Dear design team,

We buy equipment for public vocational schools and municipal sign workshops, and are preparing a tender for a benchtop sheet saw. Trainees would use it to cut engraving blanks from larger sheets by pushing a circular saw across the sheet by hand. We expect to order 200 a year.

It must make a straight cut 620 mm long, through plastics up to 6 mm and aluminium or brass up to 3 mm. Strips from 10 to 275 mm wide must repeat against a stop with a millimetre reading, and a cut strip must not jam against that stop. We stock carbide blades of 120 mm, 1.8 mm kerf, 20 mm bore and 24 teeth, rated for 15,900 rpm, and want to keep using them.

The saw goes on benches with 1,100 x 850 mm free, including everything that slides out, and is carried between rooms, so 25 kg at most. Trainees lean on things: allow 50 N down on the handle, 50 N against the stop and 150 N on the table.

Supply is 230 V, 50 Hz, and the rating is 350 W. It must take our standard leads with IEC 60320 C13 connectors. It must not restart by itself after a power cut, and no opening beside the blade may exceed 10 mm. CE marking is a condition of the tender.

The rooms have no extraction, so the saw must catch its own chips. For metal, the operator needs a little water-mixed cutting fluid at the blade, adjustable and able to be shut off. Our technicians change blades and other wearing parts with hand tools.

Price counts alongside quality: we want a solid mid-priced machine. Bidders normally have a general machine shop with sheet-metal work, welding and printing, and suppliers for castings, mouldings, extrusions, plating, motors and standard parts.

Kind regards,
Equipment Purchasing

---

**What the cut asks for**

The blade is given, so I start there. At 15,000 rpm its teeth run at π x 0.12 x 250 = 94 m/s, and the speed stays under the 15,900 rpm rating. An induction motor on 50 Hz turns at 3,000 rpm at best, so it would need a 5:1 belt and would put more iron on the moving head. I take a universal motor with the blade directly on its shaft. At 0.13 N m it gives 0.13 x 1,571 = 204 W from the 350 W input. A control module holds the speed, because an unloaded universal motor would overspeed the blade.

The teeth cut upward at the leading edge as the saw moves left. The cutting force therefore opposes the hand and pushes the sheet against a fence at the left. It also lifts the sheet. With a fixed guard set for 6 mm, thin laminate could rise several millimetres and chatter. So the blade housing's foot is also a hold-down sole, and the whole head moves up and down to suit the sheet.

**One bar and a slot**

Two parallel bars would stop the head swinging, but they must be lined up with each other and with the table. I use one hardened 16 mm bar, 117 mm above the table and 41 mm in front of the cut. Swing is stopped in the table itself: a bronze fin 1.5 mm thick follows the blade through the 1.8 mm kerf and ends in a 3.85 mm shoe, which runs in a 4 mm slot below the sheet. The motor hangs under the bar. Its stack is centred 27 mm in front of the bar and the housing lies about 40 mm behind it, so they partly balance, and the shoe in its slot takes the rest.

Carriage and head weigh about 4.2 kg by estimate. With 50 N on the handle that is 91 N at mid-span. On 751.6 mm between posts, FL³/48EI gives 1.2 mm of sag with free ends and 0.3 mm with clamped ones; the truth lies between. Bending stress is 91 x 752 / 4 / 402 = 43 MPa. A 20 mm bar would be 2.4 times stiffer, but its 28 mm bushing needs a taller block. Sag makes a through-cut slightly deeper and can set the foot down on the sheet. I keep 16 mm, but the foot then needs a non-marking sole, which is not in the model yet.

Two ball bushings sit in one through bore in the aluminium block, which keeps them in line. The left post holds the bar endwise. The right post takes it in a through bore with a set screw, so its length needs no fitting. Each post swivels on a dowel until the bar has lined it up, then it is bolted down.

Travel is 645 mm. At the left end the blade centre stands at x = 75.2. In 6 mm sheet it still cuts the underside as far as x = 55.9, past the fence face at 57. Parked at the right, its teeth clear any sheet that ends before x = 688. That leaves room for 631 mm.

**Setting the head**

An M5 screw with a T-handle lifts the head 8 mm in ten turns and locks by its own friction. The foot then stands 0.5 to 8.5 mm over the table. Four 6 mm pins guide the lift, a nut landing on the keeper ends it below, and two headed sleeves end it above.

For 6 mm sheet with 0.3 mm under the foot, the blade still reaches 3.2 mm below the table.

**A stop that gets out of the way**

A fixed stop would trap the strip between itself and the blade. Mine lies below the table on two parallel links. A thumb pad raises it 3.6 mm above the surface to set the sheet; on release it drops under its own weight. It rides on two 12 mm steel arms, 300 mm apart, in acetal guides under the table. The range is 6 to 306 mm.

Each arm has an M6 thumb screw. With 50 N at the raised stop's right end, 62 mm outside an arm, that arm takes 50 x 362 / 300 = 60 N. With friction of 0.1 on two faces this needs 300 N of clamping, or 0.2 x 6 x 300 = 360 N mm, which fingers can give. The screw heads end 60 mm below the table top, so a 110 mm table leaves 50 mm for the hand.

**Building 200 a year**

At this volume I avoid tooling. A cast table would need a pattern and then long machining. Instead the frame is bright steel: sawn angles, bearers and rails, with an 8 mm aluminium plate and a rubber mat dropped in. Only the two rails along the slot need true faces, and eight pads on the outer rail set the slot width. Chips fall between the pads into a shallow tray, which hangs from the front rail on two hexagon spacers.

Posts, block, housing and motor shields are milled from aluminium; each shield has its field spigot and bearing seat bored in one set-up. The motor cover is laser-cut and bent sheet, and so is the chip tray, in aluminium with welded corners. Only the terminal guard, a small box of thin walls, is printed, in flame-retardant ABS.

I buy the motor windings, blade, bearings, bushings, switch, inlet, control module, bottle, hose, hose clip and bag. A 6201 bearing locates the shaft at the blade; a 608 with a wave washer floats at the far end.

**Wires, chips and fluid**

The C14 inlet, fuse and two-pole switch sit on the motor box. The module refuses to start until the switch has been off. The cord lies loose on the bench to follow the carriage. Chips leave by a tangential outlet, through a hose to a cloth bag at the right. A bottle feeds a needle valve, and a copper tube leads to a felt wick on the blade's flank.

**Assembly and service**

The frame goes together first, then the stop, the legs and the chip tray. The head is built on the bench, motor first, then housing and blade, and hung from the carriage. Bar, head and posts are lowered on as one. For a blade change the head is raised fully, so that the blade reaches only 1 mm into the slot and can be tilted out. Four screws free the cover with its valve, and a pin spanner holds the outer flange. The brushes come out through caps in the sides of the motor box.

**Check against the enquiry**

The model that follows lacks the brake, the non-marking sole and the taller grip bracket called for here, which hold up its release.

- 620 mm cut: met, 631 mm in 6 mm sheet, as long as the foot is set within 0.6 mm of the sheet. Set higher, the blade leaves a sliver uncut at the fence. Straightness rests on the bar and the shoe's 0.15 mm of play, and must be measured on trial cuts.
- Plastics to 6 mm: the geometry is met; finish and feed are to be tested.
- Metal to 3 mm: the geometry is met. With 204 W at the shaft, brass will need a slow feed, to be tested.
- Strips 10 to 275 mm with a millimetre reading: met, 6 to 306 mm. Play in the guides lets the stop skew by 0.4 mm from arm to arm, and by 0.7 mm at the widest setting. The user must match both arm scales before locking.
- Strip not jamming: the stop's top drops 6 mm below the table, so the strip is not held between stop and blade. Whether one that tips off the 5 mm outer rail can wedge behind the lowered bar is to be tested.
- Stocked blade: it fits the 20 mm spigot and the 126 mm chamber. The module is to hold 15,000 rpm and cut out at 15,600, under the rated 15,900; both speeds need checking.
- Bench space: met, about 915 x 750 mm over bag and full stop travel, which leaves 185 mm for the hose's loop when the head is parked at the right.
- Mass: not yet shown, about 23 kg by estimate against 25 kg. The brake must keep within the 2 kg left, and the complete saw must be weighed.
- 50 N on the handle: met for strength, 43 MPa in a shaft steel that yields above 300. The sag can bring the foot down on the sheet and may mark soft acrylic, which stays open until the sole is designed.
- 50 N on the stop: met by the clamping sum above.
- 150 N on the table: met. The front rail spans as far as the rear one. At mid-length of either, counting only its 12 x 20 mm upright, stress is 150 x 762 / 4 / 800 = 36 MPa, against 235 MPa for S235, and sag 0.8 mm.
- 230 V, 350 W, C13 lead: met by the motor set's rating of 230 V and 350 W, and by the C14 inlet.
- No self-restart: met by the module's function, to be tested.
- Openings of 10 mm at most: met, 8.5 mm under the foot at full lift. The chip outlet is 12.7 mm wide, so a screwed clip keeps the hose on it, and removal needs a tool.
- CE marking: missed until the blade's brake is worked out. Motor heating and interference are to be tested.
- Chips: to be tested. Only the blade drives them, without suction. Those falling through the slot land in the tray, which lies below the stop's arms, behind its thumb pad and no lower than its screw heads, and so keeps the hand's 50 mm. Two thumb screws free it for emptying. The few chips that settle on the end angles, and on the stop's two arms where they cross under the slot, must be brushed off.
- Fluid: adjustable and shut off by the needle; the drip rate is to be tested.
- Service with hand tools: met. Blade, brushes and wick are changed singly. The ball bushings and motor bearings are pressed on or in, so I supply the carriage, and the front shield with its rotor, as spares with bearings fitted, to be changed by screws alone.
- Mid-range price: not costed. Parts and labour must be priced at 200 a year before we bid.

Besides the sole, three points of the design stay open. The blade has no brake and coasts down. Motor and module must be bought with an electric brake that fits the motor box, and its stopping time and pull on the blade's screw tested. The T-handle passes 7 mm under the grip, so the palm pushes from above and the fingers cannot close round it; a taller grip bracket must make room for them. And with the stop fully out, a loose saw can be tipped by leaning on it. With the front feet under the front rail I estimate that about 34 N would do it. They therefore stand 90 mm further forward, under the end angles, which raises this to (34 x 340 + 216 x 90) / 250 = 124 N. Against more than that, each foot has an M6 thread for screwing it to the bench. We must ask the buyer whether the benches may be drilled.

design.py (build123d, millimetres) builds the pieces and their assembly, and ends with product, the parts list, where each made piece names the folder of its shop programs. Part 1 of 4:

FILE: design.py
"""VA1: a hand-pushed circular saw for engraving sheet, 620 mm cut, 120 mm blade."""
from collections import namedtuple
from functools import cache
from math import asin, atan2, cos, degrees, radians, sin, tan

from build123d import *


# ---------------------------------------------------------------- standards
PITCH = {3: 0.5, 4: 0.7, 5: 0.8, 6: 1.0, 8: 1.25}
CLEARANCE = {3: 3.4, 4: 4.5, 5: 5.5, 6: 6.6, 8: 9.0}
TAP_DRILL = {3: 2.5, 4: 3.3, 5: 4.2, 6: 5.0, 8: 6.8}
CAP_HEAD = {3: 5.5, 4: 7, 5: 8.5, 6: 10, 8: 13}
CAP_KEY = {3: 2.5, 4: 3, 5: 4, 6: 5, 8: 6}
SUNK_KEY = {3: 2, 4: 2.5, 5: 3, 6: 4}
SUNK_HEAD = 2.24  # ISO 10642, head over thread diameter
SLOTTED_HEAD = 8.4  # ISO 2009 M4
# Ribbed lock washers, as wide as a cap head, keep the screws with a short grip tight
LOCK_WASHER_BORE = {3: 3.2, 4: 4.3, 5: 5.3, 8: 8.4}
LOCK_WASHER_D = {3: 5.5, 4: 7, 5: 9, 8: 13}
LOCK_WASHER_T = {3: 0.45, 4: 0.5, 5: 0.6, 8: 0.8}
DRILL_POINT = tan(radians(31))
LEAD_IN = 0.4
PRESS, BEARING_FIT = 0.02, 0.006  # interference of pressed hubs and of k5 bearing seats
UP, DOWN = (0, 0, 1), (0, 0, -1)
RIGHT, LEFT = (1, 0, 0), (-1, 0, 0)
BACK, FRONT = (0, 1, 0), (0, -1, 0)
SIDES = (-1, 1)
ON = (Align.CENTER, Align.CENTER, Align.MIN)
UNDER = (Align.CENTER, Align.CENTER, Align.MAX)
CORNER = (Align.MIN, Align.MIN, Align.MAX)

# ---------------------------------------------------------------- table: x from its left end, y from the cut, z from its top
TABLE_Z, TABLE_L, TABLE_W = 110, 800, 295
ANGLE, ANGLE_T, ANGLE_Y = 30, 4, -95  # bright square-edge angle, DIN 59370
ROOT_RELIEF = 1  # chamfer on what lies in the angle's corner
SPAN = TABLE_L - 2 * ANGLE_T
SLOT = 4
RAIL, RAIL_LAND, REBATE = 20, 12, 11  # the rebate carries the table plate
RAIL_L = SPAN - 1
RAIL_X = (TABLE_L - RAIL_L) / 2
OUTER_RAIL_T = 5
RAIL_SCREW_X, RAIL_SCREW_Z = range(43, TABLE_L, 102), -16  # put in from behind
RAIL_PAD_L, RAIL_PAD_H = 12, 7.5  # pads on the outer rail set the slot's width, and chips fall out between them
FIELD_Y = SLOT / 2 + RAIL_LAND
FIELD_W = TABLE_W - RAIL_LAND - FIELD_Y
BEARER_W, BEARER_H = 30, ANGLE - ANGLE_T - REBATE
BEARER_X = ANGLE_T + BEARER_W / 2
ENDS_X = (BEARER_X, TABLE_L - BEARER_X)
CORNER_SCREW_Y = (SLOT / 2 + RAIL_LAND / 2, TABLE_W - RAIL_LAND / 2)
BOLT_PLATE, BOLT_PLATE_Y, BOLT_PITCH = (44, 16), (60, 110), 25
SIDE_SCREW_Y, SIDE_SCREW_Z = [y + side * BOLT_PITCH / 2 for y in BOLT_PLATE_Y for side in SIDES], -REBATE - BEARER_H / 2
PLATE_T, PLATE_PLAY, PLATE_SCREW_Y = 7.94, 0.3, (33, 170)
PLATE_TOP = PLATE_T - REBATE
MAT_T, STRIP_T = 3, 3.04
STRIP_L = TABLE_W - FIELD_Y
SCALE_X, SCALE_W = 45, 12
MAT_X = SCALE_X + SCALE_W
LIMIT_X, LIMIT_W = 736, 19
STRIP_SCREW = (36, 127)
TICK_W, TICK_DEPTH, TICK_L = 0.2, 0.3, (2.5, 4, 6)
FENCE_T, FENCE_L, FENCE_SCREW_Y, FENCE_SUNK = 4, 270, (22, 149, 276), 2
FOOT_THREAD = 6  # M6 under each foot, to screw the saw to its bench or stand
LEG_D, FOOT_D, FOOT_H, STUD_L = 16, 25, 15, 9
FRONT_LEG_Y, REAR_LEG_Y = -82, 258  # the front feet stand ahead of the posts, so that the drawn stop does not tip the saw easily
LEG_L = TABLE_Z - ANGLE - FOOT_H
CHIP_TRAY, CHIP_TRAY_Y = (TABLE_L - 52, 31, 14), 6.5  # lies between the thumb pad's path and the arm guides, 3 below the stop's arms
SPACER_X, SPACER_L, SPACER_STUD, SPACER_THREAD = (160, TABLE_L - 160), 30, 10, 15

# ---------------------------------------------------------------- posts and bar
BAR_D, BAR_Y, BAR_Z, BAR_L, BAR_CHAMFER = 16, -41, 117, 786, 0.5  # h6 shaft for ball bushings
POST_T, POST_W, POST_H, POST_R = 20, 50, 156, 3
POST_Z = ANGLE_T - ANGLE
POST_PLAY, POST_SCREW_Y = 0.2, 14  # each post swivels on one dowel into line with the bar before it is bolted down
POST_FACE = ANGLE_T + POST_PLAY + POST_T
POST_X = (POST_FACE - POST_T / 2, TABLE_L - POST_FACE + POST_T / 2)
BAR_SEAT = 15  # the bar is drawn against the floor of the left post's bore

# ---------------------------------------------------------------- sliding stop
ARM, ARM_L, ARM_X, ARM_Y, ARM_Z = 12, 423, (104, 404), -75, -27
ARM_SCALE_W, ARM_SCALE_L, ARM_SCALE_T, ARM_GROOVE = 8, 323, 0.61, 0.7
TAIL_T, TAIL_H = 8, 11
GUIDE_W, GUIDE_L, GUIDE_Y, GUIDE_PLAY, GUIDE_CAP_T = 32, 140, 94, 0.2, 6.35
CHEEK_L = 24  # the inner cheek is short, so that the tail bar runs in between the long outer ones
LOCK_TURNS = 7  # until a lock screw comes out
GUIDE_Z = ARM_Z - (ARM + GUIDE_PLAY) / 2
GUIDE_H = -REBATE - GUIDE_Z
GUIDE_SCREWS = [(-11, -60), (-11, 0), (-11, 60), (11, 0)]
ALL_GUIDE_SCREWS = [(arm - side * x, GUIDE_Y + y) for arm, side in zip(ARM_X, SIDES) for x, y in GUIDE_SCREWS]
STOP_T, STOP_H, STOP_OVERHANG = 10, 15, 55
STOP_L = ARM_X[1] - ARM_X[0] + 2 * STOP_OVERHANG
LINK_L, LINK_R, LINK_T, LINK_HEEL = 24, 6.5, 9.9, 11.5
LINK_RISE = (ARM + STOP_H) / 2  # at rest the stop bar lies on the arms
LINK_ANGLE = degrees(asin(LINK_RISE / LINK_L))
LINK_RUN = LINK_L * cos(radians(LINK_ANGLE))
LINK_SWING = 40  # the bar then stands 3.6 over the table, with the links 16 degrees short of upright, so its weight drops it
PIVOT_D, PIVOT_L, PIVOT_THREAD = 6, 10, 9.5  # ISO 7379 shoulder screw
LINK_PIN_D, LINK_PIN_R = 4, 18  # meets the stop bar's underside at the end of the swing
LINK_PIN_ANGLE = -asin((STOP_H + LINK_PIN_D) / 2 / LINK_PIN_R) - radians(LINK_SWING)
LINK_PIN = (LINK_RUN + LINK_PIN_R * cos(LINK_PIN_ANGLE), LINK_RISE + LINK_PIN_R * sin(LINK_PIN_ANGLE))
ROD_D, ROD_L, ROD_IN, ROD_Z = 4.5, 63, 8, 7.5
PAD, PAD_T, PAD_X = 20, 1.9, -53

# ---------------------------------------------------------------- carriage: from the bar's axis in the middle of the block
HEAD_X, CARRIAGE_OFFSET = 353, -6
BLOCK_L, BLOCK_W, BLOCK_H = 90, 50, 28
BUSH_D, BUSH_L, WIPER_L = 24, 30, 3  # KH1630 ball bushings in a 24 H7 bore
TOP_T, TOP_W, TOP_CHAMFER, TOP_GAP = 9, 74.5, 1, 0.2
COVER_PLAY = 0.5  # the top plate seats on the blade housing alone, clear of the cover and its valve block
PIN_D, PIN_L, PIN_SUNK = 6, 40, 2
PINS = [(x, side * 17) for x in (-37, 33) for side in SIDES]
HANGER_X, HANGER_SUNK = 31, 5.8
HEAD_DOWEL_X, HEAD_DOWEL_L, HEAD_DOWEL_IN = 40, 12, 5.5  # two dowels hold the blade parallel to the bar
LIFT = 8  # sets the housing's foot to the sheet, 0.8 mm a turn; the two turns beyond 6.3 mm sheet only free it
LIFT_STOPS, LIFT_STOP_LEDGE = [(-side * 10, side * 18.5) for side in SIDES], 5
LIFT_STOP_D, LIFT_STOP_BORE, LIFT_STOP_HEAD_D, LIFT_STOP_HEAD = 6, 4.3, 9, 2
LIFT_STOP_L = TOP_GAP + LIFT_STOP_LEDGE + LIFT + LIFT_STOP_HEAD
NUT_L, NUT_W, NUT_T, NUT_SCREW_Y = 39, 13, 3, 13
KEEPER_W, KEEPER_T, KEEPER_PITCH, KEEPER_ANGLE = 12, 4, 50, 40
KEEPER_SCREWS = [(side * KEEPER_PITCH / 2 * cos(radians(KEEPER_ANGLE)), side * KEEPER_PITCH / 2 * sin(radians(KEEPER_ANGLE))) for side in SIDES]
NUT_BOSS_D, NUT_BOSS_H = 10, TOP_GAP + TOP_T - KEEPER_T  # lands on the keeper, so the screw never bends it
COLLAR_D, COLLAR_T, COLLAR_PLAY = 8, 2, 0.2  # the head's weight keeps the collar down on the block
STEM_D, STEM_H = 5, 34
STEM_THREAD = (4.5, STEM_H)  # runs to the top, where the nut goes on
TENON_D, TENON_L = 3.5, 5.4
STEM_SUNK, STEM_CHAMFER = 1, 0.3  # the stem's shoulder seats on a spot face in the crosspiece
TEE_D, TEE_L, TEE_ANGLE = 8, 70, -6
BRACKET_T, BRACKET_R = 6.35, 12
BRACKET_SCREWS = [(i * 20.5, j * 8) for i in SIDES for j in SIDES]
BUMPER_D, BUMPER_H, BUMPER_Y = 10, 10, 14.5  # they stop the return stroke before the motor box reaches the post
GRIP_D, GRIP_L, GRIP_Z, GRIP_R = 22, 97, 73, 6
GRIP_SEAM_Z, GRIP_SEAM = 89, 0.5
TRAVEL = (POST_FACE + BLOCK_L / 2 - HEAD_X - CARRIAGE_OFFSET,
          TABLE_L - POST_FACE - BUMPER_H - BRACKET_T - BLOCK_L / 2 - HEAD_X - CARRIAGE_OFFSET)

# ---------------------------------------------------------------- head: x along the bar, y up, z along the spindle from the blade to the motor
SPINDLE_Z = 51
BLADE_D, BLADE_BORE, BLADE_T, KERF, TEETH = 120, 20, 1.4, 1.8, 24
HOUSING_W, HOUSING_R, CHAMBER_D = 136, 5, 126
HOUSING_TOP = BAR_Z + BLOCK_H / 2 + TOP_GAP - SPINDLE_Z
HOUSING_FOOT, FOOT_CHAMFER = 0.5 - SPINDLE_Z, 2.5  # the foot is the sole that holds the sheet down and shuts the blade in
FIN_T = 1.5  # thinner than the kerf
SPLIT, MOTOR_FACE, COVER_FACE = FIN_T / 2, 11, -9
HOUSING_T, COVER_T = MOTOR_FACE - SPLIT, SPLIT - COVER_FACE
HOUSING_WALL, COVER_WALL = 3.5, 2.5
HANGER_Z = 6
COVER_SCREWS = [(side * 61.5, y) for side in SIDES for y in (-33, 73.5)]
MOTOR_SCREWS = [(i * 40, j * 25) for i in SIDES for j in SIDES]
MOTOR_DOWELS = [(side * 40, 0) for side in SIDES]  # set the housing to the front shield
MOTOR_DOWEL_L, MOTOR_DOWEL_IN = 12, 8.8
OUTLET_Y, OUTLET_X, OUTLET_BORE = 56, 52, 12.7  # tangential chip outlet
TUBE_SEAT, TUBE_D, BARB_D, TUBE_L = 15.875, 15.8, 17, 38  # spigot for a 16 mm (5/8 inch) hose
FIN_SCREWS = ((53.5, -44), (63, -44))
SHOE_X, SHOE_H, SHOE_TOP = (45, 67), 3, -LIFT - 0.2 - SPINDLE_Z  # the fin's thick foot runs in the slot, 1.3 over the pads
SHOE_W = SLOT - 0.15
FIN_OUTLINE = [(SHOE_X[0], SHOE_TOP), (SHOE_X[0] + SHOE_H, SHOE_TOP - SHOE_H), (SHOE_X[1] - SHOE_H, SHOE_TOP - SHOE_H), (SHOE_X[1], SHOE_TOP),
               (SHOE_X[1], -27), (58, -27), (48, -43)]  # both ends of the shoe are raked to plough chips down
FIN_LAND = 0.5  # the fin's leading edge is bevelled at 45 degrees on both flanks, so that it finds the kerf
FIN_STEP = (35, -25)  # corner of the cover's relief for the fin
FLANGE_D, FLANGE_RELIEF_D, FLANGE_RELIEF = 40, 32, 0.3
INNER_FLANGE_T, OUTER_FLANGE_T, HUB_D, SPIGOT_L = 3.3, 4.8, 17, 1.2
FLATS, FLATS_END, NOSE_END, DRIVE_SLOT_L, DRIVE_SLOT_R = 9.5, 3, -0.2, 14, 2.5
FRONT_BEARING, FRONT_BEARING_Z = (12, 18.4, 32, 10), 9.5  # 6201: bore, inner ring, outside, width
REAR_BEARING, REAR_BEARING_Z = (8, 12.5, 22, 7), 124  # 608
BEARING_LIP_D, BEARING_ROOM_D, WAVE_T = 27, 38, 1.6
SPANNER_PITCH, SPANNER_D = 20, 3.2  # a pin spanner holds the spindle for a blade change
FAN_D, FAN_Z, FAN_L, FAN_BORE, FAN_BLADES = 58, 24, 10, 12, 18
STACK_D, STACK_Z, STACK_L, STACK_SPIGOT = 70, 50, 36, 3
ARMATURE_D, ARMATURE_BORE, ARMATURE_SLOTS, AIR_GAP, WINDING_HEAD = 40, 11, 12, 0.5, 11
YOKE_BORE, POLE_NECK, POLE_SHOE_D, POLE_ANGLE = 58, 26, 47.6, 52
COMMUTATOR_D, COMMUTATOR_Z, COMMUTATOR_L, COMMUTATOR_BORE = 26, 100, 19, 10
TACHO_D, TACHO_L = 20, 3
KEY_D, KEY_L, KEY_X, KEY_IN = 3, 12, 35.5, 9  # a dowel in the rear shield and the stack's groove times the field to the brushes
KEY_EDGE = 1.5 * KEY_D  # from its centre to the room for the coils
COIL_GAP = 3  # least air between the field coils and the earthed rear shield
BOX_W, BOX_H, BOX_L, SHEET_T, BEND_R = 100, 80, 140, 1.52, 1.6
SEAM_Y, NOTCH_Y, END_Z, TAIL_R = -11.5, 10, 145.5, 3
ROOM_W, ROOM_H = BOX_W - 2 * SHEET_T, BOX_H - 2 * SHEET_T
SHIELD_PLAY, SHIELD_R, FAN_ROOM_D = 0.4, 8, 64
BAFFLE_SEAT_D, BAFFLE_BORE, BAFFLE_EYE, BAFFLE_T = 66, 61, 44, 1.5  # leads the air from the windings to the fan's eye
BAFFLE_Z = FAN_Z + FAN_L + 1.5
BAFFLE_D, BAFFLE_L = BAFFLE_SEAT_D - 0.15, STACK_Z - BAFFLE_Z - 0.1
SHIELD_WALL = FRONT_BEARING_Z + FRONT_BEARING[3] - MOTOR_FACE
RETAINER_D, RETAINER_PCD = 50, 42
FRONT_SHIELD_L = STACK_Z + STACK_SPIGOT - MOTOR_FACE
BOX_SCREWS = [(side * 26, z) for side in SIDES for z in (11, 34)]  # hexagon heads on the hood, for a spanner under the carriage
AIR_X, AIR_Z, AIR_D = (-13, 0, 13), 18, 10  # cooling air leaves under the fan
BRIDGE_W, BRIDGE_H, BRIDGE_GAP, BRIDGE_R = 86, 32, 44, 7
BRIDGE_Z = STACK_Z + STACK_L - STACK_SPIGOT
BRIDGE_L, BRIDGE_THROAT = END_Z - BRIDGE_Z, REAR_BEARING_Z - 1 - BRIDGE_Z
COIL_ROOM_D, COIL_ROOM_L = 2 * (KEY_X - KEY_EDGE), STACK_SPIGOT + WINDING_HEAD + COIL_GAP
REAR_SEAT_END = REAR_BEARING_Z + REAR_BEARING[3] + WAVE_T - BRIDGE_Z
TIES, TIE_SEAT = [(side * 37.5, side * 10.5) for side in SIDES], 125
BRUSH_Z, BRUSH_CAP_D, BRUSH_CAP_X, BRUSH_CAP_L = 110, 19, 43.5, 9.5
HOLDER_D, HOLDER_X, HOLDER_L, HOLDER_SCREW_X = 12, 14.5, 33.5, 29
HOLDER_COLLAR_D, HOLDER_COLLAR_L, HOLDER_FLAT, HOLDER_FLAT_L = 16, 2, 0.6, 6  # the collar sets its depth, the flat its angle
BRUSH = (6, 8, 15)
BRUSH_SPRING_D, BRUSH_SPRING_WIRE, BRUSH_SPRING_FREE, BRUSH_SPRING_COILS = 5.5, 0.45, 38, 26  # presses until the brush is 6 long
SHUNT_D, CONTACT_T = 1, 0.3  # the brush's shunt runs through the spring to a contact in the holder's brass sleeve
BRUSH_SPRING_X = COMMUTATOR_D / 2 + BRUSH[2]
CONTACT_X = HOLDER_X + HOLDER_L - CONTACT_T
BRUSH_SPRING_L = CONTACT_X - BRUSH_SPRING_X
VENT_L, VENT_W, VENT_Y, END_SCREW_X = 64, 7, 25, 29
SWITCH_AT, SWITCH_CUT, ROCKER_SWING = (-22, 127), (19.2, 13), 20
INLET_AT, INLET_CUT, INLET_SCREW_X, INLET_FLANGE = (24, 119), (27.4, 31.4), 18, 3  # IEC 60320 C14 with fuse drawer
SOCKET_Y, INLET_FACE = 6, 5.5
EARTH_AT, TERMINAL_T, WASHER_T = (-2, 125), 0.8, 0.5  # hood and tray are left bare under their terminals
MODULE, MODULE_Z, MODULE_SCREWS = (44, 26, 13), 125, [(side * 16, 5) for side in SIDES]  # under the rear shield
PLUG_Y, PLUG_IN, PLUG_OUT, PLUG_H, PLUG_W = -6, 8, 10, 9, {4: 9, 2: 5}  # keyed plugs of four and two poles
BOND_AT = (37, 94)  # under the rear shield
GUARD_X, GUARD_Z, GUARD_T, GUARD_SIDE_H = (-35, 40), (114, 137.6), 1.6, 16  # parts the mains tags from the upper vent and the shield
GUARD_H = (ROOM_H - BRIDGE_H) / 2 - 0.7
GUARD_SCREWS = [(side * 14, 141.5) for side in SIDES]
RATING_PLATE, RATING_AT = (52, 30), (-1.5, 71)
NUMBER_PLATE, NUMBER_AT, LABEL_T = (44, 35), (-26, 102), 0.3

# ---------------------------------------------------------------- drip feed
VALVE_W, VALVE_L, VALVE_FOOT, VALVE_TOP, NEEDLE_Y = 22, 21, 8, 17, 72
VALVE_SCREW_X, VALVE_SCREW_SUNK, FEED_Z = 7.5, 3.5, 10.5
DUCT_D, DUCT_Z = 2.5, 7.3  # enters the valve chamber ahead of the needle's thread
SEAT_D, SEAT_Z, GLAND_D, GLAND_L = 2, 4, 8.5, 5.5
CUP_SEAL_D, CUP_SEAL_DEPTH = 13.5, 1.2
KNOB_D, KNOB_L, KNOB_GAP = 16, 5, 1.5
DRIP_TURNS, NEEDLE_TURNS = 2, 9  # until it is fully open, and until it comes out for cleaning
DRIP_D, DRIP_WALL, DRIP_R, DRIP_Z, DRIP_IN, DRIP_NOSE = 3, 0.5, 4.5, 2.5, 4, 4.5  # the tube from the valve down the cover
WICK_Y, WICK_L = -43, 6  # wipes the blade's flank 30 degrees before the cut, and the film runs out to the teeth
WICK_D, WICK_SQUEEZE = DRIP_D - 2 * DRIP_WALL, 0.1
DRIP_DROP = NEEDLE_Y - VALVE_FOOT + DRIP_IN - WICK_Y
CUP_D, CUP_H, NECK_D, NECK_L = 24, 16, 18, 12
NECK_PITCH, NECK_THREAD = 1.5, 9  # M18 x 1.5 neck, sealed by its rim
CUP_STEM_D, CUP_STEM_L, CUP_PITCH = 10, 8, 1  # M10 x 1 stud end
FEED_D = 1.5  # the socket is the bottle's cap: with the air vent shut, this capillary holds the fluid neck down
CUP_RELIEF, NEEDLE_RELIEF, COLLAR_GAP = 1.5, 1.3, 0.5
BOTTLE_D, BOTTLE_H, BOTTLE_SHOULDER = 43, 92, 22
DISH_D, DISH = 29, 1.5
AIR_VENT_AT, AIR_VENT_D, AIR_VENT_L, AIR_VENT_LIFT = (6, -7), 3, 4, 2  # pulled open once the bottle is on
HOSE_D = 22
BAG_AT, BAG, BAG_NECK = (858, 236), (100, 220, 50), 92
MAINS_PLUG_AT, CORD_D = (390, 130), 7
CORD_SLACK = [(740, -90), (735, 30), (670, 190), (570, 200), (520, 110), (460, 50)]  # lies loose, for the carriage's travel

# ---------------------------------------------------------------- holes
Bore = namedtuple("Bore", "at along d depth through tap tap_depth pitch countersink ream flat",
                  defaults=(True, 0, 0, 0, 0, False, False))


def clear(at, along, screw, depth, sunk=False):
    """A through hole for a screw, countersunk if wanted."""
    return Bore(at, along, CLEARANCE[screw], depth, countersink=round(SUNK_HEAD * screw, 2) if sunk else 0)


def tapped(at, along, screw, depth, through=False, pitch=None):
    """A thread of that depth; a blind one is drilled two pitches deeper."""
    core = screw - pitch if pitch else TAP_DRILL[screw]
    pitch = pitch or PITCH[screw]
    return Bore(at, along, core, depth if through else depth + 2 * pitch, through, screw, depth, pitch)


def reamed(at, along, d, depth, through=True):
    """An H7 hole with a lead-in."""
    return Bore(at, along, d, depth, through, countersink=d + 2 * LEAD_IN, ream=True)


def recess(at, along, d, depth):
    """A flat-bottomed counterbore."""
    return Bore(at, along, d, depth, False, flat=True)


def drill(holes):
    """Cuts the holes from the part being built."""
    for hole in holes:
        with Locations(Plane(hole.at, z_dir=hole.along)):
            Cylinder(hole.d / 2, hole.depth, align=ON, mode=Mode.SUBTRACT)
            if hole.tap:
                Cylinder(hole.tap / 2, hole.tap_depth, align=ON, mode=Mode.SUBTRACT)
            if hole.countersink:
                Cone(hole.countersink / 2, hole.d / 2, (hole.countersink - hole.d) / 2, align=ON, mode=Mode.SUBTRACT)
            if not hole.through and not hole.flat:
                with Locations((0, 0, hole.depth)):
                    Cone(hole.d / 2, 0, hole.d / 2 * DRILL_POINT, align=ON, mode=Mode.SUBTRACT)


def polar(radius, angle):
    return radius * cos(radians(angle)), radius * sin(radians(angle))


def half_section(points):
    """The (radius, z) outline of a round piece, to revolve about z."""
    with BuildSketch(Plane.XZ) as section:
        with BuildLine():
            Polyline(*points, close=True)
        make_face()
    return section.sketch


def angle_holes(hand):
    """Of the left (1) or right (-1) end angle."""
    return ([clear((POST_X[0], hand * BAR_Y + side * POST_SCREW_Y, -ANGLE), UP, 8, ANGLE_T) for side in SIDES]
            + [reamed((POST_X[0], hand * BAR_Y, POST_Z), DOWN, 4, ANGLE_T)]
            + [clear((BEARER_X, hand * y, -ANGLE), UP, 6, ANGLE_T) for y in CORNER_SCREW_Y]
            + [clear((BEARER_X, hand * y, -ANGLE), UP, 5, ANGLE_T) for y in (FRONT_LEG_Y, REAR_LEG_Y)]
            + [clear((0, hand * y, SIDE_SCREW_Z), RIGHT, 6, ANGLE_T) for y in SIDE_SCREW_Y])


def strip_holes(hand):
    """Of the left (1) or right (-1) end strip."""
    return [clear((hand * BEARER_X, REAR_LEG_Y, STRIP_T), DOWN, 5, STRIP_T, sunk=True),
            clear((hand * STRIP_SCREW[0], STRIP_SCREW[1], STRIP_T), DOWN, 3, STRIP_T, sunk=True)]


BEARER_HOLES = ([clear((0, y, -BEARER_H), UP, 6, BEARER_H + REBATE - RAIL) for y in CORNER_SCREW_Y]
                + [clear((0, REAR_LEG_Y, 0), DOWN, 5, BEARER_H)]
                + [tapped((0, y, 0), DOWN, 5, BEARER_H, through=True) for y in PLATE_SCREW_Y]
                + [tapped((side * BEARER_W / 2, y, -BEARER_H / 2), (-side, 0, 0), 6, 10) for side in SIDES for y in SIDE_SCREW_Y])
FRONT_RAIL_HOLES = ([tapped((x - RAIL_X, RAIL_LAND / 2, -RAIL), UP, 6, 12) for x in ENDS_X + SPACER_X]
                    + [clear((x - RAIL_X, 0, RAIL_SCREW_Z), BACK, 4, RAIL) for x in RAIL_SCREW_X])
REAR_RAIL_HOLES = [tapped((x - RAIL_X, RAIL - RAIL_LAND / 2, -RAIL), UP, 6, 12) for x in ENDS_X]
OUTER_RAIL_HOLES = [tapped((x - RAIL_X, OUTER_RAIL_T + SLOT, RAIL_SCREW_Z), FRONT, 4, 6.1) for x in RAIL_SCREW_X]
STRIP_SCREWS = [(STRIP_SCREW[0], STRIP_SCREW[1]), (TABLE_L - STRIP_SCREW[0], STRIP_SCREW[1])]
TABLE_PLATE_HOLES = ([clear((x, y, PLATE_T), DOWN, 5, PLATE_T, sunk=True) for x in ENDS_X for y in PLATE_SCREW_Y]
                     + [clear((x, REAR_LEG_Y, PLATE_T), DOWN, 5, PLATE_T) for x in ENDS_X]
                     + [tapped((x, y, PLATE_T), DOWN, 3, PLATE_T, through=True) for x, y in STRIP_SCREWS]
                     + [tapped((SCALE_X + SCALE_W / 2, y, PLATE_T), DOWN, 4, PLATE_T, through=True) for y in FENCE_SCREW_Y]
                     + [tapped((x, y, 0), UP, 4, PLATE_T, through=True) for x, y in ALL_GUIDE_SCREWS])
SCALE_HOLES = [clear((0, y, STRIP_T), DOWN, 4, STRIP_T) for y in FENCE_SCREW_Y]
FENCE_HOLES = [hole for y in FENCE_SCREW_Y for hole in (clear((0, y, FENCE_T), DOWN, 4, FENCE_T), recess((0, y, FENCE_T), DOWN, 8, FENCE_SUNK))]
LEG_HOLES = [tapped((0, 0, 0), UP, 6, STUD_L + 3), tapped((0, 0, LEG_L), DOWN, 5, 13)]
POST_FOOT_HOLES = [tapped((0, side * POST_SCREW_Y, 0), UP, 8, 19) for side in SIDES] + [reamed((0, 0, 0), UP, 4 - PRESS, 11, through=False)]
LEFT_POST_HOLES = [clear((-POST_T / 2, 0, BAR_Z - POST_Z), RIGHT, 5, POST_T - BAR_SEAT, sunk=True), *POST_FOOT_HOLES]
RIGHT_POST_HOLES = [tapped((0, POST_W / 2, BAR_Z - POST_Z), FRONT, 6, POST_W / 2 - 6, through=True),
                    reamed((-POST_T / 2, 0, BAR_Z - POST_Z), RIGHT, BAR_D, POST_T), *POST_FOOT_HOLES]
BAR_HOLES = [tapped((0, 0, 0), UP, 5, 13)]
GUIDE_HOLES = [clear((x, y, 0), UP, 4, GUIDE_H) for x, y in GUIDE_SCREWS]
GUIDE_CAP_HOLES = [clear((x, y, 0), UP, 4, GUIDE_CAP_T) for x, y in GUIDE_SCREWS] + [tapped((0, 0, 0), UP, 6, GUIDE_CAP_T, through=True)]
ARM_HOLES = [tapped((0, 0, 0), BACK, 5, PIVOT_THREAD + 2), tapped((0, ARM_L, 0), FRONT, 4, 10)]
TAIL_HOLES = [clear((x - ARM_X[0], TAIL_T, 0), FRONT, 4, TAIL_T, sunk=True) for x in ARM_X]
STOP_BAR_HOLES = ([tapped((x - ARM_X[0], 0, 0), BACK, 5, STOP_T, through=True) for x in ARM_X]
                  + [tapped((x - ARM_X[0], STOP_T / 2, STOP_H / 2), DOWN, 4, STOP_H / 2 - 1, through=True) for x in ARM_X])
LINK_HOLES = [reamed((x, y, LINK_T), DOWN, PIVOT_D, LINK_T) for x, y in ((0, 0), (LINK_RUN, LINK_RISE))]
LEVER_LINK_HOLES = LINK_HOLES + [Bore((-LINK_R, ROD_Z, LINK_T / 2), RIGHT, ROD_D + 0.1, ROD_IN, False)]
IDLER_LINK_HOLES = LINK_HOLES + [reamed((*LINK_PIN, LINK_T), DOWN, LINK_PIN_D - PRESS, LINK_T)]
BLOCK_HOLES = ([reamed((x, y, BLOCK_H / 2), DOWN, PIN_D + 0.03, BLOCK_H) for x, y in PINS]
               + [tapped((x, y, BLOCK_H / 2), DOWN, 3, 7.5) for x, y in KEEPER_SCREWS]
               + [clear((x, y, BLOCK_H / 2), DOWN, LIFT_STOP_D, LIFT_STOP_LEDGE) for x, y in LIFT_STOPS]
               + [recess((x, y, -BLOCK_H / 2), UP, LIFT_STOP_HEAD_D + 0.6, BLOCK_H - LIFT_STOP_LEDGE) for x, y in LIFT_STOPS]
               + [tapped((BLOCK_L / 2, y, z), LEFT, 4, 6.8) for y, z in BRACKET_SCREWS]
               + [tapped((0, -BLOCK_W / 2, 0), BACK, 6, (BLOCK_W - BUSH_D) / 2 + 1, through=True)])
HANGERS = [(side * HANGER_X, -HANGER_Z - BAR_Y) for side in SIDES]
HEAD_DOWELS = [(side * HEAD_DOWEL_X, -HANGER_Z - BAR_Y) for side in SIDES]
COVER_REBATE_Y = -SPLIT - COVER_PLAY - BAR_Y
TOP_PLATE_HOLES = ([reamed((x, y, 0), UP, PIN_D - PRESS, TOP_T) for x, y in PINS]
                   + [reamed((x, y, 0), UP, 4 - PRESS, HEAD_DOWEL_IN + 1, through=False) for x, y in HEAD_DOWELS]
                   + [tapped((x, y, 0), UP, 4, 5.9) for x, y in LIFT_STOPS]
                   + [Bore((0, 0, TOP_T), DOWN, NUT_BOSS_D + 0.2, TOP_T - KEEPER_T)]
                   + [tapped((0, side * NUT_SCREW_Y, TOP_T), DOWN, 4, TOP_T, through=True) for side in SIDES]
                   + [clear((x, y, TOP_T), DOWN, 5, TOP_T) for x, y in HANGERS]
                   + [recess((x, y, TOP_T), DOWN, 9.5, HANGER_SUNK) for x, y in HANGERS])
KEEPER_HOLES = ([Bore((0, 0, 0), UP, STEM_D + 0.2, KEEPER_T), recess((0, 0, 0), UP, COLLAR_D + 0.2, COLLAR_T + COLLAR_PLAY)]
                + [clear((side * KEEPER_PITCH / 2, 0, KEEPER_T), DOWN, 3, KEEPER_T, sunk=True) for side in SIDES])
NUT_HOLES = ([tapped((0, 0, NUT_T), DOWN, STEM_D, NUT_T + NUT_BOSS_H - 1.5, through=True), recess((0, 0, -NUT_BOSS_H), UP, CLEARANCE[STEM_D], 1.5)]
             + [clear((0, side * NUT_SCREW_Y, NUT_T), DOWN, 4, NUT_T)._replace(countersink=SLOTTED_HEAD) for side in SIDES])
TEE_HOLES = [recess((TEE_D / 2, 0, TEE_L / 2), LEFT, d, depth) for d, depth in ((STEM_D + 0.1, STEM_SUNK), (TENON_D, STEM_SUNK + TENON_L + 0.2))]
BRACKET_HOLES = [clear((x, y, BRACKET_T), DOWN, 4, BRACKET_T) for x, y in BRACKET_SCREWS] + [clear((0, GRIP_Z, BRACKET_T), DOWN, 6, BRACKET_T, sunk=True)]
GRIP_HOLES = [tapped((0, 0, 0), UP, 6, 21)]
HOUSING_HOLES = ([tapped((x, y, 0), UP, 4, HOUSING_T, through=True) for x, y in COVER_SCREWS]
                 + [tapped((x, y, 0), UP, 3, 6) for x, y in FIN_SCREWS]
                 + [clear((x, y, HOUSING_T - HOUSING_WALL), UP, 4, HOUSING_WALL) for x, y in MOTOR_SCREWS]
                 + [reamed((x, y, HOUSING_T), DOWN, 4.02, HOUSING_WALL) for x, y in MOTOR_DOWELS]
                 + [tapped((x + CARRIAGE_OFFSET, HOUSING_TOP, HANGER_Z - SPLIT), FRONT, 5, 10) for x, _ in HANGERS]
                 + [reamed((x + CARRIAGE_OFFSET, HOUSING_TOP, HANGER_Z - SPLIT), FRONT, 4.02, 8, through=False) for x, _ in HEAD_DOWELS])
COVER_HOLES = ([clear((x, y, -COVER_T), UP, 4, COVER_T, sunk=True) for x, y in COVER_SCREWS]
               + [recess((x, y, -FIN_T), DOWN, 6.2, 3.5) for x, y in FIN_SCREWS]
               + [clear((side * VALVE_SCREW_X, NEEDLE_Y, 0), DOWN, 3, COVER_T) for side in SIDES]
               + [recess((side * VALVE_SCREW_X, NEEDLE_Y, 0), DOWN, 6.2, VALVE_SCREW_SUNK) for side in SIDES]
               + [Bore((0, WICK_Y, -COVER_T), UP, DRIP_D + 0.3, COVER_WALL, countersink=2 * DRIP_D)])
FIN_HOLES = [clear((x, y, FIN_T / 2), DOWN, 3, FIN_T) for x, y in FIN_SCREWS] + [clear((*COVER_SCREWS[2], FIN_T / 2), DOWN, 4, FIN_T)]
RETAINER_SCREWS = [polar(RETAINER_PCD / 2, angle) for angle in (90, 210, 330)]
FRONT_SHIELD_HOLES = ([tapped((x, y, 0), UP, 4, 10.5) for x, y in MOTOR_SCREWS]
                      + [tapped((x, y, 0), UP, 3, SHIELD_WALL, through=True) for x, y in RETAINER_SCREWS]
                      + [tapped((x, y, FRONT_SHIELD_L), DOWN, 4, 10) for x, y in TIES]
                      + [reamed((x, y, 0), UP, 4 - PRESS, MOTOR_DOWEL_IN + 1, through=False) for x, y in MOTOR_DOWELS]
                      + [tapped((x, side * ROOM_H / 2, z), (0, -side, 0), 3, 8) for side in SIDES for x, z in BOX_SCREWS]
                      + [Bore((x, -ROOM_H / 2, AIR_Z), BACK, AIR_D, 12) for x in AIR_X])
REAR_SHIELD_HOLES = ([clear((x, y, 0), UP, 4, TIE_SEAT - BRIDGE_Z) for x, y in TIES]
                     + [reamed((KEY_X, 0, 0), UP, KEY_D - PRESS, KEY_IN + 1, through=False)]
                     + [recess((x, y, BRIDGE_L), DOWN, 7.5, END_Z - TIE_SEAT) for x, y in TIES]
                     + [tapped((side * END_SCREW_X, 0, BRIDGE_L), DOWN, 4, 8.5) for side in SIDES]
                     + [reamed((side * BRIDGE_W / 2, 0, BRUSH_Z - BRIDGE_Z), (-side, 0, 0), HOLDER_D, (BRIDGE_W - BRIDGE_GAP) / 2) for side in SIDES]
                     + [recess((side * BRIDGE_W / 2, 0, BRUSH_Z - BRIDGE_Z), (-side, 0, 0), HOLDER_COLLAR_D, HOLDER_COLLAR_L) for side in SIDES]
                     + [tapped((side * HOLDER_SCREW_X, -BRIDGE_H / 2, BRUSH_Z - BRIDGE_Z), BACK, 4, (BRIDGE_H - HOLDER_D) / 2 + 1, through=True) for side in SIDES]
                     + [tapped((x, BRIDGE_H / 2, z - BRIDGE_Z), FRONT, 3, 8.5) for x, z in GUARD_SCREWS]
                     + [tapped((x, -BRIDGE_H / 2, MODULE_Z + z - BRIDGE_Z), BACK, 3, 8.5) for x, z in MODULE_SCREWS]
                     + [tapped((BOND_AT[0], -BRIDGE_H / 2, BOND_AT[1] - BRIDGE_Z), BACK, 3, 8.5)])
CUP_HOLES = [tapped((0, 0, 0), UP, NECK_D, NECK_THREAD, pitch=NECK_PITCH)._replace(flat=True)]
SHAFT_HOLES = [tapped((0, 0, NOSE_END), UP, 6, 13)]
OUTER_FLANGE_HOLES = [clear((0, 0, OUTER_FLANGE_T), DOWN, 6, OUTER_FLANGE_T, sunk=True),
                      *[Bore((side * SPANNER_PITCH / 2, 0, OUTER_FLANGE_T), DOWN, SPANNER_D, OUTER_FLANGE_T) for side in SIDES]]
VALVE_HOLES = ([Bore((0, 0, VALVE_L), DOWN, SEAT_D, VALVE_L - DRIP_Z + 0.8, False),
                recess((0, -VALVE_FOOT, DRIP_Z), BACK, DRIP_D + 0.1, DRIP_IN), Bore((0, -VALVE_FOOT, DRIP_Z), BACK, FEED_D, VALVE_FOOT, False),
                Bore((0, 0, VALVE_L), DOWN, TAP_DRILL[5], VALVE_L - SEAT_Z, False, 5, GLAND_L + 6.8, PITCH[5], flat=True),
                recess((0, 0, VALVE_L), DOWN, GLAND_D, GLAND_L)._replace(countersink=GLAND_D + 2 * LEAD_IN),
                tapped((0, VALVE_TOP, FEED_Z), FRONT, CUP_STEM_D, CUP_STEM_L + 1.5, pitch=CUP_PITCH)._replace(flat=True),
                recess((0, VALVE_TOP, FEED_Z), FRONT, CUP_SEAL_D, CUP_SEAL_DEPTH),
                Bore((0, VALVE_TOP, DUCT_Z), FRONT, DUCT_D, VALVE_TOP - 1, False)]
               + [tapped((side * VALVE_SCREW_X, 0, 0), UP, 3, 7.5) for side in SIDES])


# ---------------------------------------------------------------- turned outlines, (radius, z)
def chamfered(d, z0, z1, edge=0.5):
    """A plain diameter with both edges broken."""
    return [(d / 2 - edge, z0), (d / 2, z0 + edge), (d / 2, z1 - edge), (d / 2 - edge, z1)]


def stud(d, pitch, z0, z1, relief=2):
    """A thread from its relief at the shoulder z0 to its chamfered tip z1."""
    root = d / 2 - 0.7 * pitch
    return [(root, z0), (root, z0 + relief), (d / 2, z0 + relief), (d / 2, z1 - 0.7 * pitch), (root, z1)]


def solid(outline):
    """The half section of a round piece without a bore."""
    return half_section([(0, outline[0][1]), *outline, (0, outline[-1][1])])


LEG_OUTLINE = chamfered(LEG_D, 0, LEG_L)
BAR_OUTLINE = chamfered(BAR_D, 0, BAR_L, BAR_CHAMFER)
TUBE_OUTLINE = chamfered(TUBE_D, 0, TUBE_L)[:2] + [(TUBE_D / 2, TUBE_L - 7), (BARB_D / 2, TUBE_L - 6), (BARB_D / 2, TUBE_L - 4), (BARB_D / 2 - 1, TUBE_L)]
LIFT_STOP_OUTLINE = [(LIFT_STOP_HEAD_D / 2, 0), (LIFT_STOP_HEAD_D / 2, LIFT_STOP_HEAD), (LIFT_STOP_D / 2, LIFT_STOP_HEAD), (LIFT_STOP_D / 2, LIFT_STOP_L)]
TEE_OUTLINE = chamfered(TEE_D, 0, TEE_L, 1)
STEM_OUTLINE = [(COLLAR_D / 2, 0), (COLLAR_D / 2, COLLAR_T), (STEM_D / 2, COLLAR_T), (STEM_D / 2, STEM_H - STEM_CHAMFER), (STEM_D / 2 - STEM_CHAMFER, STEM_H),
                (TENON_D / 2 + PRESS, STEM_H), (TENON_D / 2 + PRESS, STEM_H + TENON_L - 0.5), (TENON_D / 2 - 0.3, STEM_H + TENON_L)]
# diameter, from, to: bearing and flange, collar, fan, armature, commutator, bearing
SHAFT_STEPS = [(FRONT_BEARING[0] + BEARING_FIT, NOSE_END, FRONT_BEARING_Z + FRONT_BEARING[3]),
               (16, FRONT_BEARING_Z + FRONT_BEARING[3], FAN_Z),
               (FAN_BORE + PRESS, FAN_Z, STACK_Z),
               (ARMATURE_BORE + PRESS, STACK_Z, COMMUTATOR_Z),
               (COMMUTATOR_BORE + PRESS, COMMUTATOR_Z, REAR_BEARING_Z),
               (REAR_BEARING[0] + BEARING_FIT, REAR_BEARING_Z, REAR_BEARING_Z + REAR_BEARING[3])]
SHAFT_CORNERS = [(d / 2, z) for d, z0, z1 in SHAFT_STEPS for z in (z0, z1)]
SHAFT_OUTLINE = chamfered(*SHAFT_STEPS[0])[:2] + SHAFT_CORNERS[1:-1] + chamfered(*SHAFT_STEPS[-1])[2:]
HUB_L = FRONT_BEARING_Z - BLADE_T / 2
HUB_BORE, DRIVE_SLOT_END = FRONT_BEARING[0] + 0.03, FLATS_END - BLADE_T / 2
DRIVE_WEB = DRIVE_SLOT_END - 0.3
INNER_FLANGE_OUTLINE = [(BLADE_BORE / 2 - 0.01, -SPIGOT_L), (BLADE_BORE / 2 - 0.01, 0), (FLANGE_D / 2, 0), (FLANGE_D / 2, INNER_FLANGE_T - 1),
                        (FLANGE_D / 2 - 1, INNER_FLANGE_T), (HUB_D / 2, INNER_FLANGE_T), (HUB_D / 2, HUB_L)]
BAFFLE_OUTLINE = chamfered(BAFFLE_D, 0, BAFFLE_L, LEAD_IN)
OUTER_FLANGE_OUTLINE = [(FLANGE_D / 2, 0), (FLANGE_D / 2, 2.5), (FLANGE_D / 2 - 8, OUTER_FLANGE_T)]
# the needle is measured from the knob's outer face toward its point
NEEDLE_SEAT = KNOB_L + KNOB_GAP + VALVE_L - SEAT_Z
NEEDLE_GROOVE, NEEDLE_GROOVE_D = (KNOB_L + KNOB_GAP + 2.2, KNOB_L + KNOB_GAP + 4.2), 6.1
NEEDLE_THREAD = (KNOB_L + KNOB_GAP + GLAND_L - 0.5, KNOB_L + KNOB_GAP + GLAND_L + 6.4)
NEEDLE_OUTLINE = (chamfered(KNOB_D, 0, KNOB_L)
                  + [(GLAND_D / 2 - 0.1, KNOB_L), (GLAND_D / 2 - 0.1, NEEDLE_GROOVE[0]), (NEEDLE_GROOVE_D / 2, NEEDLE_GROOVE[0]),
                     (NEEDLE_GROOVE_D / 2, NEEDLE_GROOVE[1]), (GLAND_D / 2 - 0.1, NEEDLE_GROOVE[1]), (GLAND_D / 2 - 0.1, NEEDLE_THREAD[0])]
                  + stud(5, PITCH[5], *NEEDLE_THREAD, NEEDLE_RELIEF)
                  + [(SEAT_D / 2 + 0.25, NEEDLE_THREAD[1] + 0.7), (SEAT_D / 2 + 0.25, NEEDLE_SEAT - 0.5), (SEAT_D / 2 - 0.4, NEEDLE_SEAT + 0.8)])
CUP_OUTLINE = ([(CUP_D / 2 - 0.5, 0), (CUP_D / 2, 0.5), (CUP_D / 2, CUP_H - 2), (CUP_D / 2 - 2, CUP_H)]
               + stud(CUP_STEM_D, CUP_PITCH, CUP_H, CUP_H + CUP_STEM_L, CUP_RELIEF))


# ---------------------------------------------------------------- table
@cache
def make_left_angle():
    with BuildPart() as angle:
        with Locations((0, ANGLE_Y, 0)):
            Box(ANGLE, TABLE_W - ANGLE_Y, ANGLE, align=CORNER)
        with Locations((ANGLE_T, ANGLE_Y, 0)):
            Box(ANGLE, TABLE_W - ANGLE_Y, ANGLE - ANGLE_T, align=CORNER, mode=Mode.SUBTRACT)
        drill(angle_holes(1))
    return angle.part


def make_right_angle():
    left = make_left_angle()
    with BuildPart() as angle:
        mirror(left, Plane.XZ)
    return angle.part


@cache
def make_bearer():
    with BuildPart() as bearer:
        with Locations((-BEARER_W / 2, SLOT / 2, 0)):
            Box(BEARER_W, TABLE_W - SLOT / 2, BEARER_H, align=CORNER)
        with Locations((-BEARER_W / 2, SLOT / 2, 0), (-BEARER_W / 2, TABLE_W - RAIL, 0)):  # steps that locate the rails
            Box(BEARER_W, RAIL, RAIL - REBATE, align=CORNER, mode=Mode.SUBTRACT)
        chamfer(bearer.edges().filter_by(Axis.Y).group_by(Axis.Z)[0], ROOT_RELIEF)
        drill(BEARER_HOLES)
    return bearer.part


def make_front_rail():
    with BuildPart() as rail:
        Box(RAIL_L, RAIL, RAIL, align=CORNER)
        with Locations((0, RAIL_LAND, 0)):
            Box(RAIL_L, RAIL - RAIL_LAND, REBATE, align=CORNER, mode=Mode.SUBTRACT)
        drill(FRONT_RAIL_HOLES)
    return rail.part


def make_rear_rail():
    with BuildPart() as rail:
        Box(RAIL_L, RAIL, RAIL, align=CORNER)
        Box(RAIL_L, RAIL - RAIL_LAND, REBATE, align=CORNER, mode=Mode.SUBTRACT)
        Box(MAT_X - RAIL_X, RAIL, -PLATE_TOP, align=CORNER, mode=Mode.SUBTRACT)  # the strips run over both ends
        with Locations((LIMIT_X - RAIL_X, 0, 0)):
            Box(TABLE_L - LIMIT_X, RAIL, -PLATE_TOP, align=CORNER, mode=Mode.SUBTRACT)
        drill(REAR_RAIL_HOLES)
    return rail.part


def make_outer_rail():
    with BuildPart() as rail:
        Box(RAIL_L, OUTER_RAIL_T, RAIL, align=CORNER)
        with Locations([(x - RAIL_X - RAIL_PAD_L / 2, OUTER_RAIL_T, RAIL_PAD_H - RAIL) for x in RAIL_SCREW_X]):
            Box(RAIL_PAD_L, SLOT, RAIL_PAD_H, align=CORNER)
        drill(OUTER_RAIL_HOLES)
    return rail.part


def make_bolt_plate():
    with BuildPart() as plate:
        with BuildSketch():
            RectangleRounded(*BOLT_PLATE, 1)
            with Locations([(side * BOLT_PITCH / 2, 0) for side in SIDES]):
                Circle(CLEARANCE[6] / 2, mode=Mode.SUBTRACT)
        extrude(amount=SHEET_T)
    return plate.part


def make_table_plate():
    with BuildPart() as plate:
        with BuildSketch(), Locations((TABLE_L / 2, FIELD_Y + FIELD_W / 2)):
            Rectangle(SPAN - 2 * PLATE_PLAY, FIELD_W - 2 * PLATE_PLAY)
        extrude(amount=PLATE_T)
        drill(TABLE_PLATE_HOLES)
    return plate.part


def make_mat():
    with BuildPart() as mat:
        Box(LIMIT_X - MAT_X, FIELD_W, MAT_T, align=Align.MIN)
    return mat.part


def make_left_strip():
    with BuildPart() as strip:
        with Locations((ANGLE_T + PLATE_PLAY, FIELD_Y + PLATE_PLAY, 0)):
            Box(SCALE_X - ANGLE_T - 2 * PLATE_PLAY, STRIP_L - PLATE_PLAY, STRIP_T, align=Align.MIN)
        drill(strip_holes(1))
    return strip.part


def make_right_strip():
    left = make_left_strip()
    with BuildPart() as strip:
        mirror(left, Plane.YZ)
    return strip.part


def make_limit_strip():
    with BuildPart() as strip:
        Box(LIMIT_W, STRIP_L, STRIP_T, align=Align.MIN)
    return strip.part

def ticks(first, last):
    """Place and length of the millimetre ticks; every fifth and tenth is longer."""
    return [(mm, TICK_L[(mm % 5 == 0) + (mm % 10 == 0)]) for mm in range(first, last + 1)]


SCALE_TICKS = [(mm + KERF / 2, length) for mm, length in ticks(15, TABLE_W - 3)]  # zero is the edge of the kerf
ARM_SCALE_ZERO = STOP_T + KERF / 2 + ARM_SCALE_L - ARM_L
# The table's rear edge reads strips of 6 to 116 mm on the right row of ticks, and the outer rail 100 to 306 mm on the left row.
ARM_TICKS = [(side * (ARM_SCALE_W - length) / 2, mm + edge + ARM_SCALE_ZERO, length)
             for side, edge, widths in ((1, TABLE_W, (6, 116)), (-1, -SLOT / 2 - OUTER_RAIL_T, (100, 306))) for mm, length in ticks(*widths)]


def make_scale():
    with BuildPart() as rule:
        with Locations((0, FIELD_Y + STRIP_L / 2)):
            Box(SCALE_W, STRIP_L, STRIP_T, align=ON)
        drill(SCALE_HOLES)
        for length in TICK_L:
            with Locations([(SCALE_W / 2 - length / 2, y, STRIP_T) for y, tick in SCALE_TICKS if tick == length]):
                Box(length, TICK_W, TICK_DEPTH, align=UNDER, mode=Mode.SUBTRACT)
    return rule.part


def make_fence():
    with BuildPart() as fence:
        with Locations((0, FIELD_Y + FENCE_L / 2)):
            Box(SCALE_W, FENCE_L, FENCE_T, align=ON)
        drill(FENCE_HOLES)
    return fence.part


def make_leg():
    with BuildPart() as leg:
        revolve(solid(LEG_OUTLINE), Axis.Z)
        drill(LEG_HOLES)
    return leg.part


def make_chip_tray():
    length, width, depth = CHIP_TRAY
    with BuildPart() as tray:  # folded up all round, with welded corners
        for wall, mode in ((0, Mode.ADD), (SHEET_T, Mode.SUBTRACT)):
            with BuildPart(mode=mode) as skin:
                with Locations((TABLE_L / 2, CHIP_TRAY_Y, wall - SHEET_T)):
                    Box(length - 2 * wall, width - 2 * wall, depth + SHEET_T - wall, align=ON)
                fillet(skin.edges().group_by(Axis.Z)[0], BEND_R + SHEET_T - wall)
        drill([clear((x, CORNER_SCREW_Y[0], 0), DOWN, 6, SHEET_T) for x in SPACER_X])
    return tray.part


def post_outline():
    with BuildSketch(Plane.YZ) as outline:
        Rectangle(POST_W, POST_H, align=(Align.CENTER, Align.MIN))
        fillet(outline.vertices().group_by(Axis.Y)[-1], POST_R)
    return outline.sketch


def post_blank():
    with BuildPart() as post:
        extrude(post_outline(), POST_T / 2, both=True)
        chamfer(post.edges().filter_by(Axis.Y).group_by(Axis.Z)[0], ROOT_RELIEF)
    return post.part


def make_left_post():
    blank = post_blank()
    with BuildPart() as post:
        add(blank)
        drill([recess((POST_T / 2, 0, BAR_Z - POST_Z), LEFT, BAR_D, BAR_SEAT)._replace(countersink=BAR_D + 2 * LEAD_IN)])
        drill(LEFT_POST_HOLES)
    return post.part


def make_right_post():
    blank = post_blank()
    with BuildPart() as post:
        add(blank)
        drill(RIGHT_POST_HOLES)
    return post.part


def make_guide_bar():
    with BuildPart() as bar:
        revolve(solid(BAR_OUTLINE), Axis.Z)
        drill(BAR_HOLES)
    return bar.part


# ---------------------------------------------------------------- sliding stop
def make_arm_guide():
    with BuildPart() as guide:
        Box(GUIDE_W, GUIDE_L, GUIDE_H, align=ON)
        Box(ARM + GUIDE_PLAY, GUIDE_L, ARM + GUIDE_PLAY, align=ON, mode=Mode.SUBTRACT)
        with Locations([(GUIDE_W / 2, side * (GUIDE_L + CHEEK_L) / 2) for side in SIDES]):
            Box(GUIDE_W, GUIDE_L, ARM + GUIDE_PLAY, align=ON, mode=Mode.SUBTRACT)
        drill(GUIDE_HOLES)
    return guide.part


def make_guide_cap():
    with BuildPart() as cap:
        with BuildSketch():
            RectangleRounded(GUIDE_W, GUIDE_L, 2)
        extrude(amount=GUIDE_CAP_T)
        drill(GUIDE_CAP_HOLES)
    return cap.part


def make_stop_arm():
    with BuildPart() as arm:
        Box(ARM, ARM_L, ARM, align=(Align.CENTER, Align.MIN, Align.CENTER))
        with BuildSketch(Plane.XY.offset(ARM / 2)), Locations((0, ARM_L)):  # the scale lies below the sliding face
            SlotCenterToCenter(2 * ARM_SCALE_L, ARM_SCALE_W + 0.4, rotation=90)
        extrude(amount=-ARM_GROOVE, mode=Mode.SUBTRACT)
        drill(ARM_HOLES)
    return arm.part


@cache
def make_arm_scale():
    with BuildPart() as rule:
        with Locations((0, ARM_SCALE_L / 2)):
            Box(ARM_SCALE_W, ARM_SCALE_L, ARM_SCALE_T, align=ON)
        for length in TICK_L:
            with Locations([(x, y, ARM_SCALE_T) for x, y, tick in ARM_TICKS if tick == length]):
                Box(length, TICK_W, TICK_DEPTH, align=UNDER, mode=Mode.SUBTRACT)
    return rule.part


def make_tail_bar():
    with BuildPart() as bar:
        with Locations((-TAIL_H / 2, 0, TAIL_H / 2)):  # set back all round, to enter the guides
            Box(ARM_X[1] - ARM_X[0] + TAIL_H, TAIL_T, TAIL_H, align=CORNER)
        drill(TAIL_HOLES)
    return bar.part


def make_stop_bar():
    with BuildPart() as bar:
        with Locations((-STOP_OVERHANG, 0, STOP_H / 2)):
            Box(STOP_L, STOP_T, STOP_H, align=CORNER)
        drill(STOP_BAR_HOLES)
    return bar.part


def make_lever_link():
    eye, heel = Vector(LINK_RUN, LINK_RISE), Vector(-LINK_R, LINK_HEEL)  # the heel takes the rod
    slope = degrees(atan2(eye.Y - heel.Y, eye.X - heel.X) + asin(LINK_R / (eye - heel).length))
    belly, back = Vector(polar(LINK_R, LINK_ANGLE - 90)), Vector(polar(LINK_R, slope + 90))
    with BuildPart() as link:
        with BuildSketch():
            with BuildLine():
                Polyline(eye + back, heel, (-LINK_R, 0))
                RadiusArc(belly, (-LINK_R, 0), LINK_R)
                Line(belly, eye + belly)
                ThreePointArc(eye + belly, eye + (LINK_R, 0), eye + back)
            make_face()
        extrude(amount=LINK_T)
        drill(LEVER_LINK_HOLES)
    return link.part


def make_idler_link():
    with BuildPart() as link:
        with BuildSketch():
            Polygon((0, 0), LINK_PIN, (LINK_RUN, LINK_RISE), align=None)
            offset(amount=LINK_R)
        extrude(amount=LINK_T)
        drill(IDLER_LINK_HOLES)
    return link.part


def make_lever_rod():
    with BuildPart() as rod:
        Cylinder(ROD_D / 2, ROD_L, align=ON)
    return rod.part


def make_thumb_pad():
    with BuildPart() as pad:
        with BuildSketch():
            RectangleRounded(PAD, PAD, 1)
        extrude(amount=PAD_T)
    return pad.part


# ---------------------------------------------------------------- carriage
def make_carriage_block():
    with BuildPart() as block:
        Box(BLOCK_L, BLOCK_W, BLOCK_H)
        Cylinder(BUSH_D / 2, BLOCK_L, rotation=(0, 90, 0), mode=Mode.SUBTRACT)
        chamfer(block.edges().filter_by(GeomType.CIRCLE), LEAD_IN)
        drill(BLOCK_HOLES)
    return block.part


def top_plate_outline():
    with BuildSketch() as outline, Locations((0, (TOP_W - BLOCK_W) / 2)):
        Rectangle(BLOCK_L - 0.4, TOP_W)
    return outline.sketch


def make_top_plate():
    with BuildPart() as plate:
        extrude(top_plate_outline(), TOP_T)
        chamfer(plate.edges().group_by(Axis.Z)[-1], TOP_CHAMFER)
        with Locations((-BLOCK_L / 2, COVER_REBATE_Y, COVER_PLAY)):
            Box(BLOCK_L, TOP_W, COVER_PLAY, align=CORNER, mode=Mode.SUBTRACT)
        with BuildSketch():  # room for the keeper
            SlotCenterToCenter(KEEPER_PITCH, KEEPER_W + 1, rotation=KEEPER_ANGLE)
        extrude(amount=KEEPER_T + 0.5, mode=Mode.SUBTRACT)
        drill(TOP_PLATE_HOLES)
    return plate.part


def make_keeper():
    with BuildPart() as keeper:
        with BuildSketch():
            SlotCenterToCenter(KEEPER_PITCH, KEEPER_W)
        extrude(amount=KEEPER_T)
        drill(KEEPER_HOLES)
    return keeper.part


def make_depth_nut():
    with BuildPart() as nut:
        with BuildSketch():
            SlotOverall(NUT_L, NUT_W, rotation=90)
        extrude(amount=NUT_T)
        Cylinder(NUT_BOSS_D / 2, NUT_BOSS_H, align=UNDER)
        drill(NUT_HOLES)
    return nut.part


def make_depth_screw():
    with BuildPart() as screw:
        revolve(solid(STEM_OUTLINE), Axis.Z)  # the tenon is knurled into the crosspiece
    return screw.part


def make_lift_stop():
    with BuildPart() as stop:
        revolve(solid(LIFT_STOP_OUTLINE), Axis.Z)
        Hole(LIFT_STOP_BORE / 2)
    return stop.part


def make_crosspiece():
    with BuildPart() as tee:
        revolve(solid(TEE_OUTLINE), Axis.Z)
        drill(TEE_HOLES)
    return tee.part


def make_grip_bracket():
    shoulder = BLOCK_H / 2 + TOP_T
    reach = Vector(BLOCK_W / 2, GRIP_Z - shoulder).length
    lean = asin(BLOCK_W / 2 / reach) - asin(BRACKET_R / reach)
    x, y = BRACKET_R * cos(lean), GRIP_Z + BRACKET_R * sin(lean)
    with BuildPart() as bracket:
        with BuildSketch():
            with BuildLine():
                Polyline((-x, y), (-BLOCK_W / 2, shoulder), (-BLOCK_W / 2, -BLOCK_H / 2), (BLOCK_W / 2, -BLOCK_H / 2), (BLOCK_W / 2, shoulder), (x, y))
                ThreePointArc((x, y), (0, GRIP_Z + BRACKET_R), (-x, y))
            make_face()
            Circle(BAR_D / 2 + 1, mode=Mode.SUBTRACT)
        extrude(amount=BRACKET_T)
        drill(BRACKET_HOLES)
    return bracket.part
